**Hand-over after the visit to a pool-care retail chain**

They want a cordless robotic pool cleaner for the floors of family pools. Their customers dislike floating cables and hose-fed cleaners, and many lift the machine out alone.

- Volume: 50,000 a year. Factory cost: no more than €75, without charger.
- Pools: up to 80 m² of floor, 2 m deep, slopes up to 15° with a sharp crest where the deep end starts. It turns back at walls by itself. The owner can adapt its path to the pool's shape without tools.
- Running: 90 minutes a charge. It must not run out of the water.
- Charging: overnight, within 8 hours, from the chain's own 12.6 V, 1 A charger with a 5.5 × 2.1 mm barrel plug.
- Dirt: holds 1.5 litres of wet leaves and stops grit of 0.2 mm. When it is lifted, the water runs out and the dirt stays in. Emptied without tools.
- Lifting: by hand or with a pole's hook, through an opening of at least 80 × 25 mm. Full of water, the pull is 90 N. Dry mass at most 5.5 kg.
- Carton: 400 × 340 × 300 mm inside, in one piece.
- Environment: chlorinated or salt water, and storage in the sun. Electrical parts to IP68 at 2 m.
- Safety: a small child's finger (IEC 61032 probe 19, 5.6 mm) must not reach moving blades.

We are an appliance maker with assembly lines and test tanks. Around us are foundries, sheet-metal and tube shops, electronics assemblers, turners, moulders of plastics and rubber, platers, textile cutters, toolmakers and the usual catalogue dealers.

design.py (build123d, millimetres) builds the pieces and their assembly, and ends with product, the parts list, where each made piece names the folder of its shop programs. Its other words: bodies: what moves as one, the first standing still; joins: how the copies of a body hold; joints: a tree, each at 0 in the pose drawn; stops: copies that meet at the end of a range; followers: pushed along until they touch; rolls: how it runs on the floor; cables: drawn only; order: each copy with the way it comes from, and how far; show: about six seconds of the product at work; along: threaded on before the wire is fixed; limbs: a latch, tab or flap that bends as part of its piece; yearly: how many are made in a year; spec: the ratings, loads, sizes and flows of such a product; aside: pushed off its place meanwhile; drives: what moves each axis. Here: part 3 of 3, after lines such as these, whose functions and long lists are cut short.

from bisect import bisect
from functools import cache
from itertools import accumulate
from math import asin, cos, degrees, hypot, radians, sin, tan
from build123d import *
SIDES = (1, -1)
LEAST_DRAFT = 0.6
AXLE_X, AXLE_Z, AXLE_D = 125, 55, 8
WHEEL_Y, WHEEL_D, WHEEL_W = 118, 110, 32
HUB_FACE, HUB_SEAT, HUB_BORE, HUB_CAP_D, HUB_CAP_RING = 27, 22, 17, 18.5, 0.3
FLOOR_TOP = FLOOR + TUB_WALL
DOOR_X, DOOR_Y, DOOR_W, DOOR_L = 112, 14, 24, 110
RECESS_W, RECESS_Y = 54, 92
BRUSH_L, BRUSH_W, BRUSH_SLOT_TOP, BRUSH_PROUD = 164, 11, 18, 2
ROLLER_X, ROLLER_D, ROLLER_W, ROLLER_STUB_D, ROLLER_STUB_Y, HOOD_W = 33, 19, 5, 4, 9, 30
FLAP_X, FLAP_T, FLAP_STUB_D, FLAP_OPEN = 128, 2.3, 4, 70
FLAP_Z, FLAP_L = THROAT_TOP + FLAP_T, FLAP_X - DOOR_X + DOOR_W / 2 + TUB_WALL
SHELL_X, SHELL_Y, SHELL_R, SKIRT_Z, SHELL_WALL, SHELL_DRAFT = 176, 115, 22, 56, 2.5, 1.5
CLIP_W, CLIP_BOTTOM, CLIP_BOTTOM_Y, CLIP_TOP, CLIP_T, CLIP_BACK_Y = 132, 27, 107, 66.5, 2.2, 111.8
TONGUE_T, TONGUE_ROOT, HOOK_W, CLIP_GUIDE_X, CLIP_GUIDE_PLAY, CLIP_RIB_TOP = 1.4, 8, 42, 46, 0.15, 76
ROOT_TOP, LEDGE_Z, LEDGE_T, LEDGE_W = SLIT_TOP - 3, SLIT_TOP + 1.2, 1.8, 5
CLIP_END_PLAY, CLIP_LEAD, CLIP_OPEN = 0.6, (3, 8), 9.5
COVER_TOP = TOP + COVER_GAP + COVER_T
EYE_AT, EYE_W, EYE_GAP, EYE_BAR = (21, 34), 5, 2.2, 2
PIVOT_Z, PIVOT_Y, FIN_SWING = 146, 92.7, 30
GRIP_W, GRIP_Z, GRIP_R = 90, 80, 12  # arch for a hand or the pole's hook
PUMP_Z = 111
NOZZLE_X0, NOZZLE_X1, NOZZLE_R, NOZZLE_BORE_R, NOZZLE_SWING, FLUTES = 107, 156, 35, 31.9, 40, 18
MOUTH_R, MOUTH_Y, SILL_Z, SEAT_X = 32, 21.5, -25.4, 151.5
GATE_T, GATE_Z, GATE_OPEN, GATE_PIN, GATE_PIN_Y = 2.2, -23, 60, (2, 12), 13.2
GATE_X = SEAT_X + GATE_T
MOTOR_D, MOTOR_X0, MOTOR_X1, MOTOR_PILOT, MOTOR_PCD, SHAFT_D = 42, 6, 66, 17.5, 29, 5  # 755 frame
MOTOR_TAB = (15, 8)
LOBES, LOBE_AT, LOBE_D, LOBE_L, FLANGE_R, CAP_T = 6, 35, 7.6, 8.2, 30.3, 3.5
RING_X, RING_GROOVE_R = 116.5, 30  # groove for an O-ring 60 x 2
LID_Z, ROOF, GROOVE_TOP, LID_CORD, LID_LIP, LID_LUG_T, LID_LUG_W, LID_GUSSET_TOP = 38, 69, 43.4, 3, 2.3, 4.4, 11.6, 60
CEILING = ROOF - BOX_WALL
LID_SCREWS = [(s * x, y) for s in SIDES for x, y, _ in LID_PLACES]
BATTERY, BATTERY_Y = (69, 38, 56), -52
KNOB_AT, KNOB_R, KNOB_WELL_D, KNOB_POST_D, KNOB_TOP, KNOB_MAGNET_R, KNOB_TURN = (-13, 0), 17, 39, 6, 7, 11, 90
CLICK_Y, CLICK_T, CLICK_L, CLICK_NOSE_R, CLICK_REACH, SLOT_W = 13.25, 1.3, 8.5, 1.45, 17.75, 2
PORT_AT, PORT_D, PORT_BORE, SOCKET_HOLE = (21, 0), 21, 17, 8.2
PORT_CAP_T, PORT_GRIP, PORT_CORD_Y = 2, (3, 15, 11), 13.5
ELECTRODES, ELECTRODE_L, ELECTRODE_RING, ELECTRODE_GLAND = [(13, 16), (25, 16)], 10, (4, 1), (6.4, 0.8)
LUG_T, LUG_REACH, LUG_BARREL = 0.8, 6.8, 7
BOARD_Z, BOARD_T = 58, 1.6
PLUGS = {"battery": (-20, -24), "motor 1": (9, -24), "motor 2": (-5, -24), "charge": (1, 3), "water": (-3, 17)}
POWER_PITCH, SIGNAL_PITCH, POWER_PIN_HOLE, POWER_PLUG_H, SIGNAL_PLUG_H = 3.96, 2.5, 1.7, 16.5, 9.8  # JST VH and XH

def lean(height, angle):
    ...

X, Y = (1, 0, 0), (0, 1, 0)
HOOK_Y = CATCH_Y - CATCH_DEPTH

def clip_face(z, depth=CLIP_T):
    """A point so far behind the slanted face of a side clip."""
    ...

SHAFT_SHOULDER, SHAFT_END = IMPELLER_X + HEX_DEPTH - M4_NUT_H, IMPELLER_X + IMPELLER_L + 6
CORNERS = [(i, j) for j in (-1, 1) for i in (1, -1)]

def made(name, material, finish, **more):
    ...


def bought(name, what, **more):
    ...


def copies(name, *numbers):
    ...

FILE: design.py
def stainless(name, what):
    return bought(name, what, material="stainless steel 316", finish="stainless steel")


GREY, DARK_GREY, BLACK, BLUE, PALE, CREAM = (f"{colour} plastic" for colour in ("#b4b7bd", "#a2a5ab", "#262320", "#1c82c4", "#d4d6da", "#c9d0bb"))
TWO, FOUR = (1, 2), (1, 2, 3, 4)
MOTOR = "brushed DC motor, 755 frame, 12 V 50 W 3000 rpm, long 5 mm polished stainless shaft with an M4 end"

pieces = dict([
    made("Tub", "ASA", GREY), made("Shell", "ASA", GREY), made("Top cover", "ASA", BLUE), made("Side clip", "ASA", GREY),
    made("Wheel", "ASA", BLACK), made("Tyre", "TPE", "#2e2a26 plastic"), made("Wheel disc", "ASA", GREY), made("Wheel bush", "acetal (POM)", PALE),
    made("Hub cap", "TPE", "#4a9ad0 plastic"), made("Axle", "stainless steel 316", "stainless steel"),
    made("Guard roller", "acetal (POM)", PALE), made("Roller hood", "ASA", GREY), made("Brush holder", "PP", PALE),
    made("Inlet flap", "acetal (POM)", GREY), made("Flap keeper", "acetal (POM)", GREY), made("Drain flap", "silicone", DARK_GREY),
    made("Drain screen", "PP", PALE), made("Drain mesh", "fabric", "white fabric"),
    made("Ballast", "mild steel S235", "zinc steel"), made("Ballast cover", "ASA", BLACK), made("Filter frame", "PP", PALE), made("Filter mesh", "fabric", "white fabric"),
    made("Filter lip", "TPE", BLACK),
    made("Fin half", "ASA", BLUE), made("Fin pin", "ASA", BLUE),
    made("Housing", "PC-ABS V0", CREAM), made("Housing lid", "PC-ABS V0", CREAM), made("End cap", "PBT-GF30", CREAM),
    made("Motor plate", "galvanised steel DX51D", "zinc steel"), made("Impeller", "PP-GF30", "#d8cf9a plastic"),
    made("Intake cage", "PC", "clear"), made("Strap", "PC", "clear"), made("Nozzle", "ASA", BLACK), made("Nozzle flap", "PP", PALE),
    made("Knob", "ASA", BLACK), made("Lens", "PC", "clear"), made("Port cap", "silicone", BLACK),
    made("Battery pad", "foam", "black foam"), made("Board", "FR4", "green plastic"),
    bought("Motor", MOTOR, material="steel", finish="zinc steel", grams=205,
           threads=[{"male": False, "d": 4, "pitch": 0.7, "from": [MOTOR_X1, s * MOTOR_PCD / 2, 0], "to": [MOTOR_X1 - 6, s * MOTOR_PCD / 2, 0]} for s in SIDES]),
    bought("Motor rotor", MOTOR, material="stainless steel 316", finish="stainless steel", grams=115,
           threads=[{"male": True, "d": 4, "pitch": 0.7, "from": [SHAFT_SHOULDER, 0, 0], "to": [SHAFT_END, 0, 0]}]),
    bought("Battery", "lithium-ion battery pack 3S2P 11.1 V 6000 mAh with protection board and thermistor", finish="#2a62b8 plastic", material="PVC", grams=300),
    bought("Shaft seal", "twin-lip shaft seal TC 5x16x6 NBR with stainless spring", material="rubber NBR", finish="black rubber", grams=2),
    bought("Lid seal", "O-ring 112x3 EPDM", material="rubber EPDM", finish="black rubber", grams=3),
    bought("Cap seal", "ORING 52x2.5", material="rubber EPDM"), bought("Plate ring", "ORING 46x2.5", material="rubber EPDM"),
    bought("Nozzle ring", "ORING 60x2", material="rubber EPDM"),  # fitted with silicone grease
    bought("Knob ring", "ORING 7x1.5", material="rubber EPDM"), bought("Electrode ring", "ORING 4x1", material="rubber EPDM"),
    bought("Strip brush", "nylon strip brush, 5 mm back, 15 mm high, cut to length", material="PA6", finish="#45474c plastic", grams=8),
    bought("Fin magnet", "MAGNET 8x5"), bought("Knob magnet", "MAGNET 8x3"),
    bought("Charge socket", "sealed DC socket 5.5x2.1, IP68 unmated, M8x1, gold-plated contacts, 3 A", material="PA6", finish="black plastic", grams=3,
           threads=[{"male": True, "d": 8, "pitch": 1, "from": [0, 0, 0], "to": [0, 0, -8]}]),
    stainless("Socket nut", "ISO4035 M8x1"), stainless("Electrode", "ISO7045 M4x10"), stainless("Electrode nut", "ISO4032 M4"),
    bought("Electrode lug", "crimp ring terminal M4, bent, tinned", material="copper", finish="zinc steel", grams=0.6),
    bought("Battery plug", "JST VH 3-pin header with keyed plug, 10 A", material="PA6", finish="white plastic", grams=2),
    bought("Motor plug", "JST VH 2-pin header with keyed plug, 10 A", material="PA6", finish="white plastic", grams=1.5),
    bought("Signal plug", "JST XH 2-pin header with keyed plug, 3 A", material="PA6", finish="white plastic", grams=0.5),
    bought("Axle clip", "DIN6799 5", material="stainless steel 316", finish="stainless steel", flexible=True),
    bought("Flap pin", "grooved pin ISO 8745 2x12", material="stainless steel 316", finish="stainless steel", grams=0.3),
    stainless("Impeller nut", "ISO10511 M4"), stainless("Drive nut", "ISO4032 M4"),
    stainless("Motor screw", "ISO7045 M4x6"),
    stainless("Knob washer", "ISO7089 M4"), bought("Ballast washer", "wide washer ISO 7093 M4", material="stainless steel 316", finish="stainless steel", grams=0.8),
    *[stainless(f"{name} screw", "TAPPING 2.9x9.5") for name in ("Brush", "Keeper", "Cover", "Clip", "Cap", "Board", "Nozzle")],
    *[stainless(f"{name} screw", "TAPPING 3.5x13") for name in ("Cage", "Strap", "Ballast")],
    stainless("Lid screw", "TAPPING 2.9x13"), stainless("Knob screw", "TAPPING 2.9x6.5"),
])


def joint(name, at, axis, on="frame", **more):
    return {"name": name, "type": "hinge", "on": on, "moves": name, "at": list(at), "axis": list(axis), **more}


def put(names, way=None, travel=40):
    return {"put": names if isinstance(names, list) else [names], **({"from": list(way), "travel": travel} if way else {})}


def group(name, *steps):
    return {"group": name, "steps": list(steps)}


def lead(d, colour, start, *points):
    """A wire inside the sealed unit, from a plug downward through these places, each with its direction."""
    return {"d": d, "finish": f"{colour} rubber", "through": [["frame", [x, y, z + PUMP_Z], list(way)] for (x, y, z), way in ((start, UNDER), *points)]}


def hairpin(x):
    """A loop of slack over the motors, so that the lid lifts far enough to reach the plugs."""
    low, high = LEAD_Z - LEAD_R, LEAD_Z + LEAD_R
    return ((x, -18.2, high), Y), ((x, 6, high), Y), ((x, 6 + LEAD_R, LEAD_Z), UNDER), ((x, 6, low), BACK)


def bight(z, x, y):
    """The slack of a lead that ends at the far tabs: round by the housing's wall."""
    return ((20, -24, z), X), ((30, -14, z), Y), ((30, y - 10, z), Y), ((20, y, z), (-1, 0, 0)), ((x + LEAD_R + 1, y, z), (-1, 0, 0))


def pin_of(plug, number):
    """Where a wire leaves its plug."""
    power = plug not in ("charge", "water")
    x, y = PLUGS[plug]
    return x + number * (POWER_PITCH if power else SIGNAL_PITCH), y, BOARD_Z - BOARD_T - (POWER_PLUG_H if power else SIGNAL_PLUG_H)


UP, UNDER, BACK = (0, 0, 1), (0, 0, -1), (0, -1, 0)
ENDS = list(zip(TWO, SIDES))
WHEELS = [(n, i, j) for n, (i, j) in enumerate(CORNERS, 1)]
TAB_X, TAB_Y, TAB_Z = MOTOR_X0 - 2.5, *MOTOR_TAB
LEAD_Z, LEAD_R, BATTERY_SIDE = 28.5, 5.6, BATTERY_Y + BATTERY[1] / 2
MOTOR_RPM, RATED_NM, PEAK_NM = 3000, 0.1, 0.35

product = {
    "name": "Cordless robotic pool cleaner",
    "yearly": 50000,
    "pieces": pieces,
    "bodies": {
        "frame": ["Tub-1"],
        **{f"wheel {n}": [f"{name}-{n}" for name in ("Wheel", "Tyre", "Wheel disc", "Wheel bush", "Hub cap")] for n in FOUR},
        **{f"roller {n}": [f"Guard roller-{n}"] for n in TWO},
        **{f"inlet flap {n}": [f"Inlet flap-{n}"] for n in TWO},
        **{f"impeller {n}": [f"Motor rotor-{n}", f"Drive nut-{n}", f"Impeller-{n}", f"Impeller nut-{n}"] for n in TWO},
        **{f"nozzle {n}": [f"Nozzle-{n}", f"Nozzle screw-{n}"] for n in TWO},
        **{f"nozzle flap {n}": [f"Nozzle flap-{n}", *copies("Flap pin", 2 * n - 1, 2 * n)] for n in TWO},
        "fin": [*copies("Fin half", *TWO), *copies("Fin pin", *TWO), "Fin magnet-1"],
        "knob": ["Knob-1", "Knob magnet-1"],
        "port cap": ["Port cap-1"],
    },
    # ASA is joined to ASA with solvent cement, which fuses the faces as they are moulded and heats no magnet
    "joins": [
        *[[f"{a}-{n}", f"Wheel-{n}", how] for n in FOUR for a, how in (("Tyre", "overmould"), ("Wheel disc", "glue"), ("Wheel bush", "press"), ("Hub cap", "press"))],
        *[[f"Axle-{n}", "Tub-1", "press"] for n in FOUR],
        *[[f"{name}-{n}", "Tub-1", "glue"] for name in ("Roller hood", "Ballast cover") for n in TWO],
        *[[f"Ballast-{n}", "Tub-1", "glue"] for n in TWO],  # bedded on a bead of sealant under its cover
        *[[f"Drain screen-{n}", f"Drain mesh-{n}", "overmould"] for n in TWO],
        *[[f"Drain flap-{n}", f"Drain screen-{n}", "snap"] for n in TWO],
        *[[f"Side clip-{n}", "Tub-1", "snap"] for n in TWO],
        *[[f"Battery pad-{n}", "Battery-1", "glue"] for n in FOUR],
        ["Filter frame-1", "Filter mesh-1", "overmould"],
        ["Filter lip-1", "Filter frame-1", "overmould"],
        ["Filter lip-1", "Tub-1", "press"],  # lightly, so that the tray lifts out by hand
        ["Fin half-1", "Fin half-2", "glue"],
        *[[f"Fin pin-{n}", f"Fin half-{k}", "glue"] for n in TWO for k in TWO],
        *[[f"Shaft seal-{n}", f"End cap-{(n + 1) // 2}", "press"] for n in FOUR],
        *[[f"Intake cage-{n}", f"End cap-{n}", "press"] for n in TWO],
        *[[f"Flap pin-{n}", f"Nozzle flap-{(n + 1) // 2}", "press"] for n in FOUR],
        ["Knob magnet-1", "Knob-1", "glue"],
        *[[name, "Housing lid-1", "glue"] for name in ("Lens-1", "Charge socket-1")],  # potted in epoxy
        *[[name, "Board-1", "solder"] for name in ("Battery plug-1", *copies("Motor plug", *TWO), *copies("Signal plug", *TWO))],
    ],
    "joints": [
        *[joint(f"wheel {n}", (i * AXLE_X, j * (WHEEL_Y + HUB_SEAT / 2), AXLE_Z), Y) for n, i, j in WHEELS],
        *[joint(f"roller {n}", (s * ROLLER_X, 0, FLOOR_TOP), Y) for n, s in ENDS],
        *[joint(f"impeller {n}", (s * MOTOR_X1, 0, PUMP_Z), (s, 0, 0)) for n, s in ENDS],
        *[joint(f"inlet flap {n}", (s * FLAP_X, s * DOOR_Y, FLAP_Z), (0, s, 0), range=[0, FLAP_OPEN], holds_by="load") for n, s in ENDS],
        *[joint(f"nozzle {n}", (s * RING_X, 0, PUMP_Z), (s, 0, 0), range=[-NOZZLE_SWING, NOZZLE_SWING], holds_by=[f"Nozzle ring-{n}", f"Nozzle-{n}"]) for n, s in ENDS],
        *[joint(f"nozzle flap {n}", (s * GATE_X, 0, PUMP_Z + GATE_Z), (0, s, 0), on=f"nozzle {n}", range=[0, GATE_OPEN], holds_by="load") for n, s in ENDS],
        joint("fin", (0, 0, PIVOT_Z), Y, range=[-FIN_SWING, FIN_SWING], holds_by="load"),  # its buoyancy stands it up; out of water it lies on a stop
        joint("knob", (*KNOB_AT, PUMP_Z + ROOF + KNOB_TOP / 2), UP, range=[0, KNOB_TURN], holds_by=["Knob ring-1", "Knob-1"]),
        joint("port cap", (*PORT_AT, COVER_TOP), UP, type="slide", range=[0, 15], comes_out=True, holds_by=["Port cap-1", "Charge socket-1"]),
    ],
    "stops": [
        *[{"joint": f"inlet flap {n}", "at": at, "between": [f"Inlet flap-{n}", "Tub-1"]} for n in TWO for at in (0, FLAP_OPEN)],
        *[{"joint": f"nozzle flap {n}", "at": at, "between": [f"Nozzle flap-{n}", f"Nozzle-{n}"]} for n in TWO for at in (0, GATE_OPEN)],
        *[{"joint": f"nozzle {n}", "at": s * NOZZLE_SWING, "between": [f"Nozzle screw-{n}", f"Intake cage-{n}"]} for n in TWO for s in SIDES],
        *[{"joint": "fin", "at": s * FIN_SWING, "between": [f"Fin half-{n}", "Top cover-1"]} for n, s in ENDS],
        *[{"joint": "knob", "at": at, "between": ["Knob-1", "Housing lid-1"]} for at in (0, KNOB_TURN)],
    ],
    "limbs": [{"name": f"clip {n}", "of": f"Side clip-{n}", "box": [[-RECESS_W / 2, HOOK_Y - 1, CLIP_BOTTOM - 1], [RECESS_W / 2, SHELL_Y + 1, ROOT_TOP]],
               "at": [0, s * clip_face(ROOT_TOP, TONGUE_T / 2)[0], ROOT_TOP], "axis": [s, 0, 0], "range": [0, CLIP_OPEN]} for n, s in ENDS] + [
              {"name": "knob click", "of": "Knob-1", "box": [[-2, CLICK_Y - 1, 0], [CLICK_L, CLICK_REACH + 1, KNOB_TOP + 1]],
               "at": [KNOB_AT[0] + CLICK_L, KNOB_AT[1] + CLICK_Y, PUMP_Z + ROOF + KNOB_TOP / 2], "axis": list(UP), "range": [0, 4]}],
    "followers": [{"joint": "knob click", "between": ["Knob-1", "Housing lid-1"], "toward": -1}],
    "drives": [{"joint": f"impeller {n}", "by": [f"Motor-{n}", f"Motor rotor-{n}"], "rated": RATED_NM, "peak": PEAK_NM, "speed": 6 * MOTOR_RPM} for n in TWO],
    "rolls": {"along": X, "wheels": [[f"wheel {n}", f"Tyre-{n}"] for n in FOUR]},
    # Pack rail, 11.1 V (12.6 V full), 3.3 A running, 12 A at a start: battery -> three leads (plus, minus, thermistor) -> J1 -> fuse F1 -> main switch Q1.
    # The knob's magnet closes reed SW1, which turns Q1 on; with the knob off, drives and logic are dead.
    # Motor 1: low-side switch Q2 with diode D2 -> J2 -> two 0.8 mm2 leads. Motor 2: Q3 with D3 -> J3 -> two leads. One runs at a time, through shunt R10.
    # Logic rail, 5 V, 20 mA, from U2, which the pack feeds through D5 or the charger through D1: controller U1, wall sensor U3 (Hall, at the
    # board's edge by the fin's magnet), LED D4 under the lens, which shows running, charging, full and fault.
    # Charge input, from a 12.6 V 1 A constant-current charger: socket -> two leads -> J4 -> fuse F2, 2 A -> back-to-back switch Q4, Q5 -> F1 -> pack.
    # The switch rests open. U1 closes it through Q6 only while the pack's thermistor reads 0 to 45 C and the input is under 13 V, and stops the motors meanwhile.
    # Water sensor: two electrodes -> ring lugs -> two leads -> J5 -> U1.
    "cables": [
        *[lead(d, colour, pin_of("battery", k), *hairpin(pin_of("battery", k)[0]), ((pin_of("battery", k)[0], BATTERY_SIDE, LEAD_Z - LEAD_R), BACK))
          for k, d, colour in ((-1, 1.8, "red"), (0, 1.3, "yellow"), (1, 1.8, "black"))],
        lead(1.8, "red", pin_of("motor 1", -0.5), *hairpin(TAB_X + 1), ((TAB_X, -11, LEAD_Z - LEAD_R), BACK), ((TAB_X, -TAB_Y - 4, TAB_Z + 7), UNDER),
             ((TAB_X, -TAB_Y, -TAB_Z), UNDER)),
        lead(1.8, "black", pin_of("motor 1", 0.5), *bight(LEAD_Z + 2, TAB_X, TAB_Y), ((TAB_X, TAB_Y, TAB_Z + 14), UNDER), ((TAB_X, TAB_Y, TAB_Z), UNDER)),
        lead(1.8, "black", pin_of("motor 2", 0.5), *hairpin(-TAB_X), ((-TAB_X, -TAB_Y, TAB_Z), UNDER)),
        lead(1.8, "red", pin_of("motor 2", -0.5), ((4, -25, LEAD_Z - 1), X), *bight(LEAD_Z - 1, -TAB_X, TAB_Y + 3), ((-TAB_X, TAB_Y + 3, TAB_Z + 11), UNDER),
             ((-TAB_X, TAB_Y, -TAB_Z), UNDER)),
        *[lead(1.3, colour, pin_of("charge", -k), ((11, 1.5, LEAD_Z + 11 - 2 * k), X), ((PORT_AT[0] + 3 * k, PORT_AT[1], ROOF - 13), UP))
          for k, colour in ((0.5, "red"), (-0.5, "black"))],
        *[lead(1.3, "blue", pin_of("water", k), (((x - 3) / 2, y - 3, LEAD_Z + 8 + 6 * k), X), ((x, y - LUG_REACH, CEILING - LUG_BARREL), UP))
          for k, (x, y) in zip((0.5, -0.5), ELECTRODES)],
        # Cord that ties the port cap to the cover's eye
        {"d": 1.2, "finish": "black fabric", "through": [["port cap", [PORT_AT[0], PORT_CORD_Y, COVER_TOP + 1], list(UP)],
                                                         ["port cap", [PORT_AT[0] + 6, PORT_CORD_Y + 3, COVER_TOP + 7], list(X)],
                                                         ["frame", [EYE_AT[0] + 15, EYE_AT[1] - 2, COVER_TOP + 3], list(Y)],
                                                         ["frame", [EYE_AT[0] + 7, EYE_AT[1] + 12, COVER_TOP + 1.2], [-1, 0, 0]],
                                                         ["frame", [*EYE_AT, COVER_TOP + 1.2], list(BACK)]]},
    ],
    # Tyres, filter frame and drain screens are moulded onto wheel and mesh, and the filter's lip onto its frame, not pushed on
    "order": [
        *[group(f"motor {n}", put([f"Motor-{n}", f"Motor rotor-{n}"]), put(f"Motor plate-{n}", (s, 0, 0), 60), put(copies("Motor screw", 2 * n - 1, 2 * n), (s, 0, 0), 60)) for n, s in ENDS],
        *[group(f"cap {n}", put(f"End cap-{n}"), *[put(f"Shaft seal-{k}", (s, 0, 0), 20) for k in (2 * n - 1, 2 * n)], put(f"Cap seal-{n}", (-s, 0, 0), 15))
          for n, s in ENDS],
        *[group(f"drive {n}", put(f"@motor {n}"), put(f"Plate ring-{n}", (s, 0, 0), 60), put(f"@cap {n}", (s, 0, 0), 60), put(f"Drive nut-{n}", (s, 0, 0), 25)) for n, s in ENDS],
        *[group(f"cage {n}", put(f"Intake cage-{n}"), put(f"Nozzle ring-{n}", (s, 0, 0), 15)) for n, s in ENDS],
        *[group(f"nozzle {n}", put(f"Nozzle-{n}"), put(f"Nozzle flap-{n}", (s, 0, 0), 20), put(f"Flap pin-{2 * n - 1}", (0, s, 0), 30), put(f"Flap pin-{2 * n}", (0, -s, 0), 30))
          for n, s in ENDS],
        group("board", put("Board-1"), put(["Battery plug-1", *copies("Motor plug", *TWO), *copies("Signal plug", *TWO)], UNDER, 20)),

        group("lid", put("Housing lid-1"), put(["Lens-1", "Charge socket-1", *copies("Electrode ring", *TWO)], UP), put("Socket nut-1", UNDER),
              put(copies("Electrode", *TWO), UP), put(copies("Electrode lug", *TWO), UNDER), put(copies("Electrode nut", *TWO), UNDER), put("@board", UNDER),
              put(copies("Board screw", *FOUR), UNDER), put("Lid seal-1", UNDER, 15)),
        group("battery", put("Battery-1"), put(copies("Battery pad", 1, 2), UNDER, 10), put(copies("Battery pad", 3, 4), UP, 10)),
        group("knob", put("Knob-1"), put("Knob magnet-1", UNDER, 10)),
        group("sealed unit", put("Housing-1"),
              *[step for n, s in ENDS for step in (put(f"@drive {n}", (s, 0, 0), 90),
                                                   put(copies("Cap screw", *range(LOBES * (n - 1) + 1, LOBES * n + 1)), (s, 0, 0), 50))],
              put("@battery", UP, 70), put("@lid", UP), put(copies("Lid screw", *range(1, len(LID_SCREWS) + 1)), UP, 60),
              put("Knob ring-1", UP), put("@knob", UP), put("Knob washer-1", UP), put("Knob screw-1", UP),
              *[put(name, (s, 0, 0), 50) for n, s in ENDS for name in (f"Impeller-{n}", f"Impeller nut-{n}", f"@cage {n}")]),
        group("fin", put("Fin half-2"), put("Fin magnet-1", X, 15), put("Fin half-1", X, 15)),
        group("top", put("Shell-1"), put("Top cover-1", UP, 100), put(copies("Cover screw", *FOUR), UNDER, 140),
              # The nozzles go through their holes from inside, and wait pushed out until the cages are in line with them
              *[{**put(f"@nozzle {n}"), "path": [[-45 * s, 0, 0], [0, 0, -100]]} for n, s in ENDS],
              {**put("@sealed unit", UNDER, 150), "aside": {name: [(SHAFT_END - NOZZLE_X0 + 0.5) * s, 0, 0] for n, s in ENDS
                                                            for name in (f"Nozzle-{n}", f"Nozzle flap-{n}", *copies("Flap pin", 2 * n - 1, 2 * n))}},
              put(copies("Strap", *TWO), UNDER, 90), put([*copies("Strap screw", *FOUR), *copies("Cage screw", *FOUR)], UNDER, 90),
              put(copies("Nozzle screw", *TWO), UNDER), put(copies("Side clip", *TWO), UNDER), put(copies("Clip screw", *FOUR), UNDER, 50),
              put("@fin", UP, 80), *[put(f"Fin pin-{n}", (0, s, 0), 30) for n, s in ENDS], put("Port cap-1", UP, 15)),
        group("brush", put("Brush holder-1"), put("Strip brush-1", Y, BRUSH_L + 5)),
        group("tray", put("Filter mesh-1"), put("Filter frame-1", UP, 15), put("Filter lip-1", UNDER, 15)),
        *[group(f"screen {n}", put(f"Drain mesh-{n}"), put(f"Drain screen-{n}", (0, -s, 0), 10)) for n, s in ENDS],
        *[group(f"wheel {n}", put(f"Wheel-{n}"), put(f"Tyre-{n}", (0, j, 0)), put(f"Wheel disc-{n}", (0, -j, 0), 15), put(f"Wheel bush-{n}", (0, -j, 0))) for n, i, j in WHEELS],
        put("Tub-1"), put(copies("Guard roller", *TWO), UP, 65), put(copies("Roller hood", *TWO), UP, 65),
        put("@brush", UNDER), put(copies("Brush screw", *TWO), UP, 60),
        *[put(copies(name, *TWO), UP, 60) for name in ("Ballast", "Ballast cover", "Ballast washer", "Ballast screw")],
        put(copies("Inlet flap", *TWO), UP, 60), put(copies("Flap keeper", *FOUR), UP, 60), put(copies("Keeper screw", *FOUR), UP, 60),
        *[step for n, s in ENDS for step in (put(f"@screen {n}", (0, s * lean(1, LEAST_DRAFT), 1), 60), put(f"Drain flap-{n}", (0, s, 0)))],
        *[step for n, i, j in WHEELS for step in (put(f"@wheel {n}", (0, j, 0)), put(f"Axle-{n}", (0, j, 0), 60), put(f"Axle clip-{n}", UP, 20), put(f"Hub cap-{n}", (0, j, 0), 15))],
        put("@tray", UP, 20), put("@top", UP, 80),
    ],
    "show": [
        {"move": {"knob": KNOB_TURN, "nozzle 1": 20, "nozzle 2": 20}, "seconds": 0.7},
        {"move": {"impeller 2": 360, "nozzle flap 2": GATE_OPEN, "inlet flap 1": FLAP_OPEN, "inlet flap 2": FLAP_OPEN, "fin": -FIN_SWING, "roll": 40}, "seconds": 0.6},
        {"move": {"impeller 2": 2160, "roll": 300}, "seconds": 1.4, "steady": True},
        {"move": {"nozzle flap 2": 0, "inlet flap 1": 0, "inlet flap 2": 0, "fin": 0}, "seconds": 0.8},
        {"move": {"impeller 1": 360, "nozzle flap 1": GATE_OPEN, "inlet flap 1": FLAP_OPEN, "inlet flap 2": FLAP_OPEN, "fin": FIN_SWING, "roll": 260}, "seconds": 0.6},
        {"move": {"impeller 1": 2160, "roll": 0}, "seconds": 1.4, "steady": True},
        {"move": {"nozzle flap 1": 0, "inlet flap 1": 0, "inlet flap 2": 0, "fin": 0, "nozzle 1": 0, "nozzle 2": 0, "knob": 0}, "seconds": 0.8},
    ],
    "spec": {
        "size": [2 * AXLE_X + WHEEL_D, 2 * (WHEEL_Y + WHEEL_W), None],
        "grams": 4600,
        "volts": 11.1, "watts": 37, "run_hours": 1.5, "ip": 68,
        "loads": [{"on": "Fin half-1", "newtons": 90, "way": list(UP), "at": [1, 0, PIVOT_Z + GRIP_Z]}],  # hauled out by the fin's arch, full of water
        "flows": [{"of": "water", "bar": 0.035, "in": [s * DOOR_X, s * DOOR_Y, FLOOR_TOP], "out": [s * (SEAT_X - 1), 0, PUMP_Z + 10],
                   "open": {f"inlet flap {n}": FLAP_OPEN, f"nozzle flap {n}": GATE_OPEN}} for n, s in ENDS],
    },
}
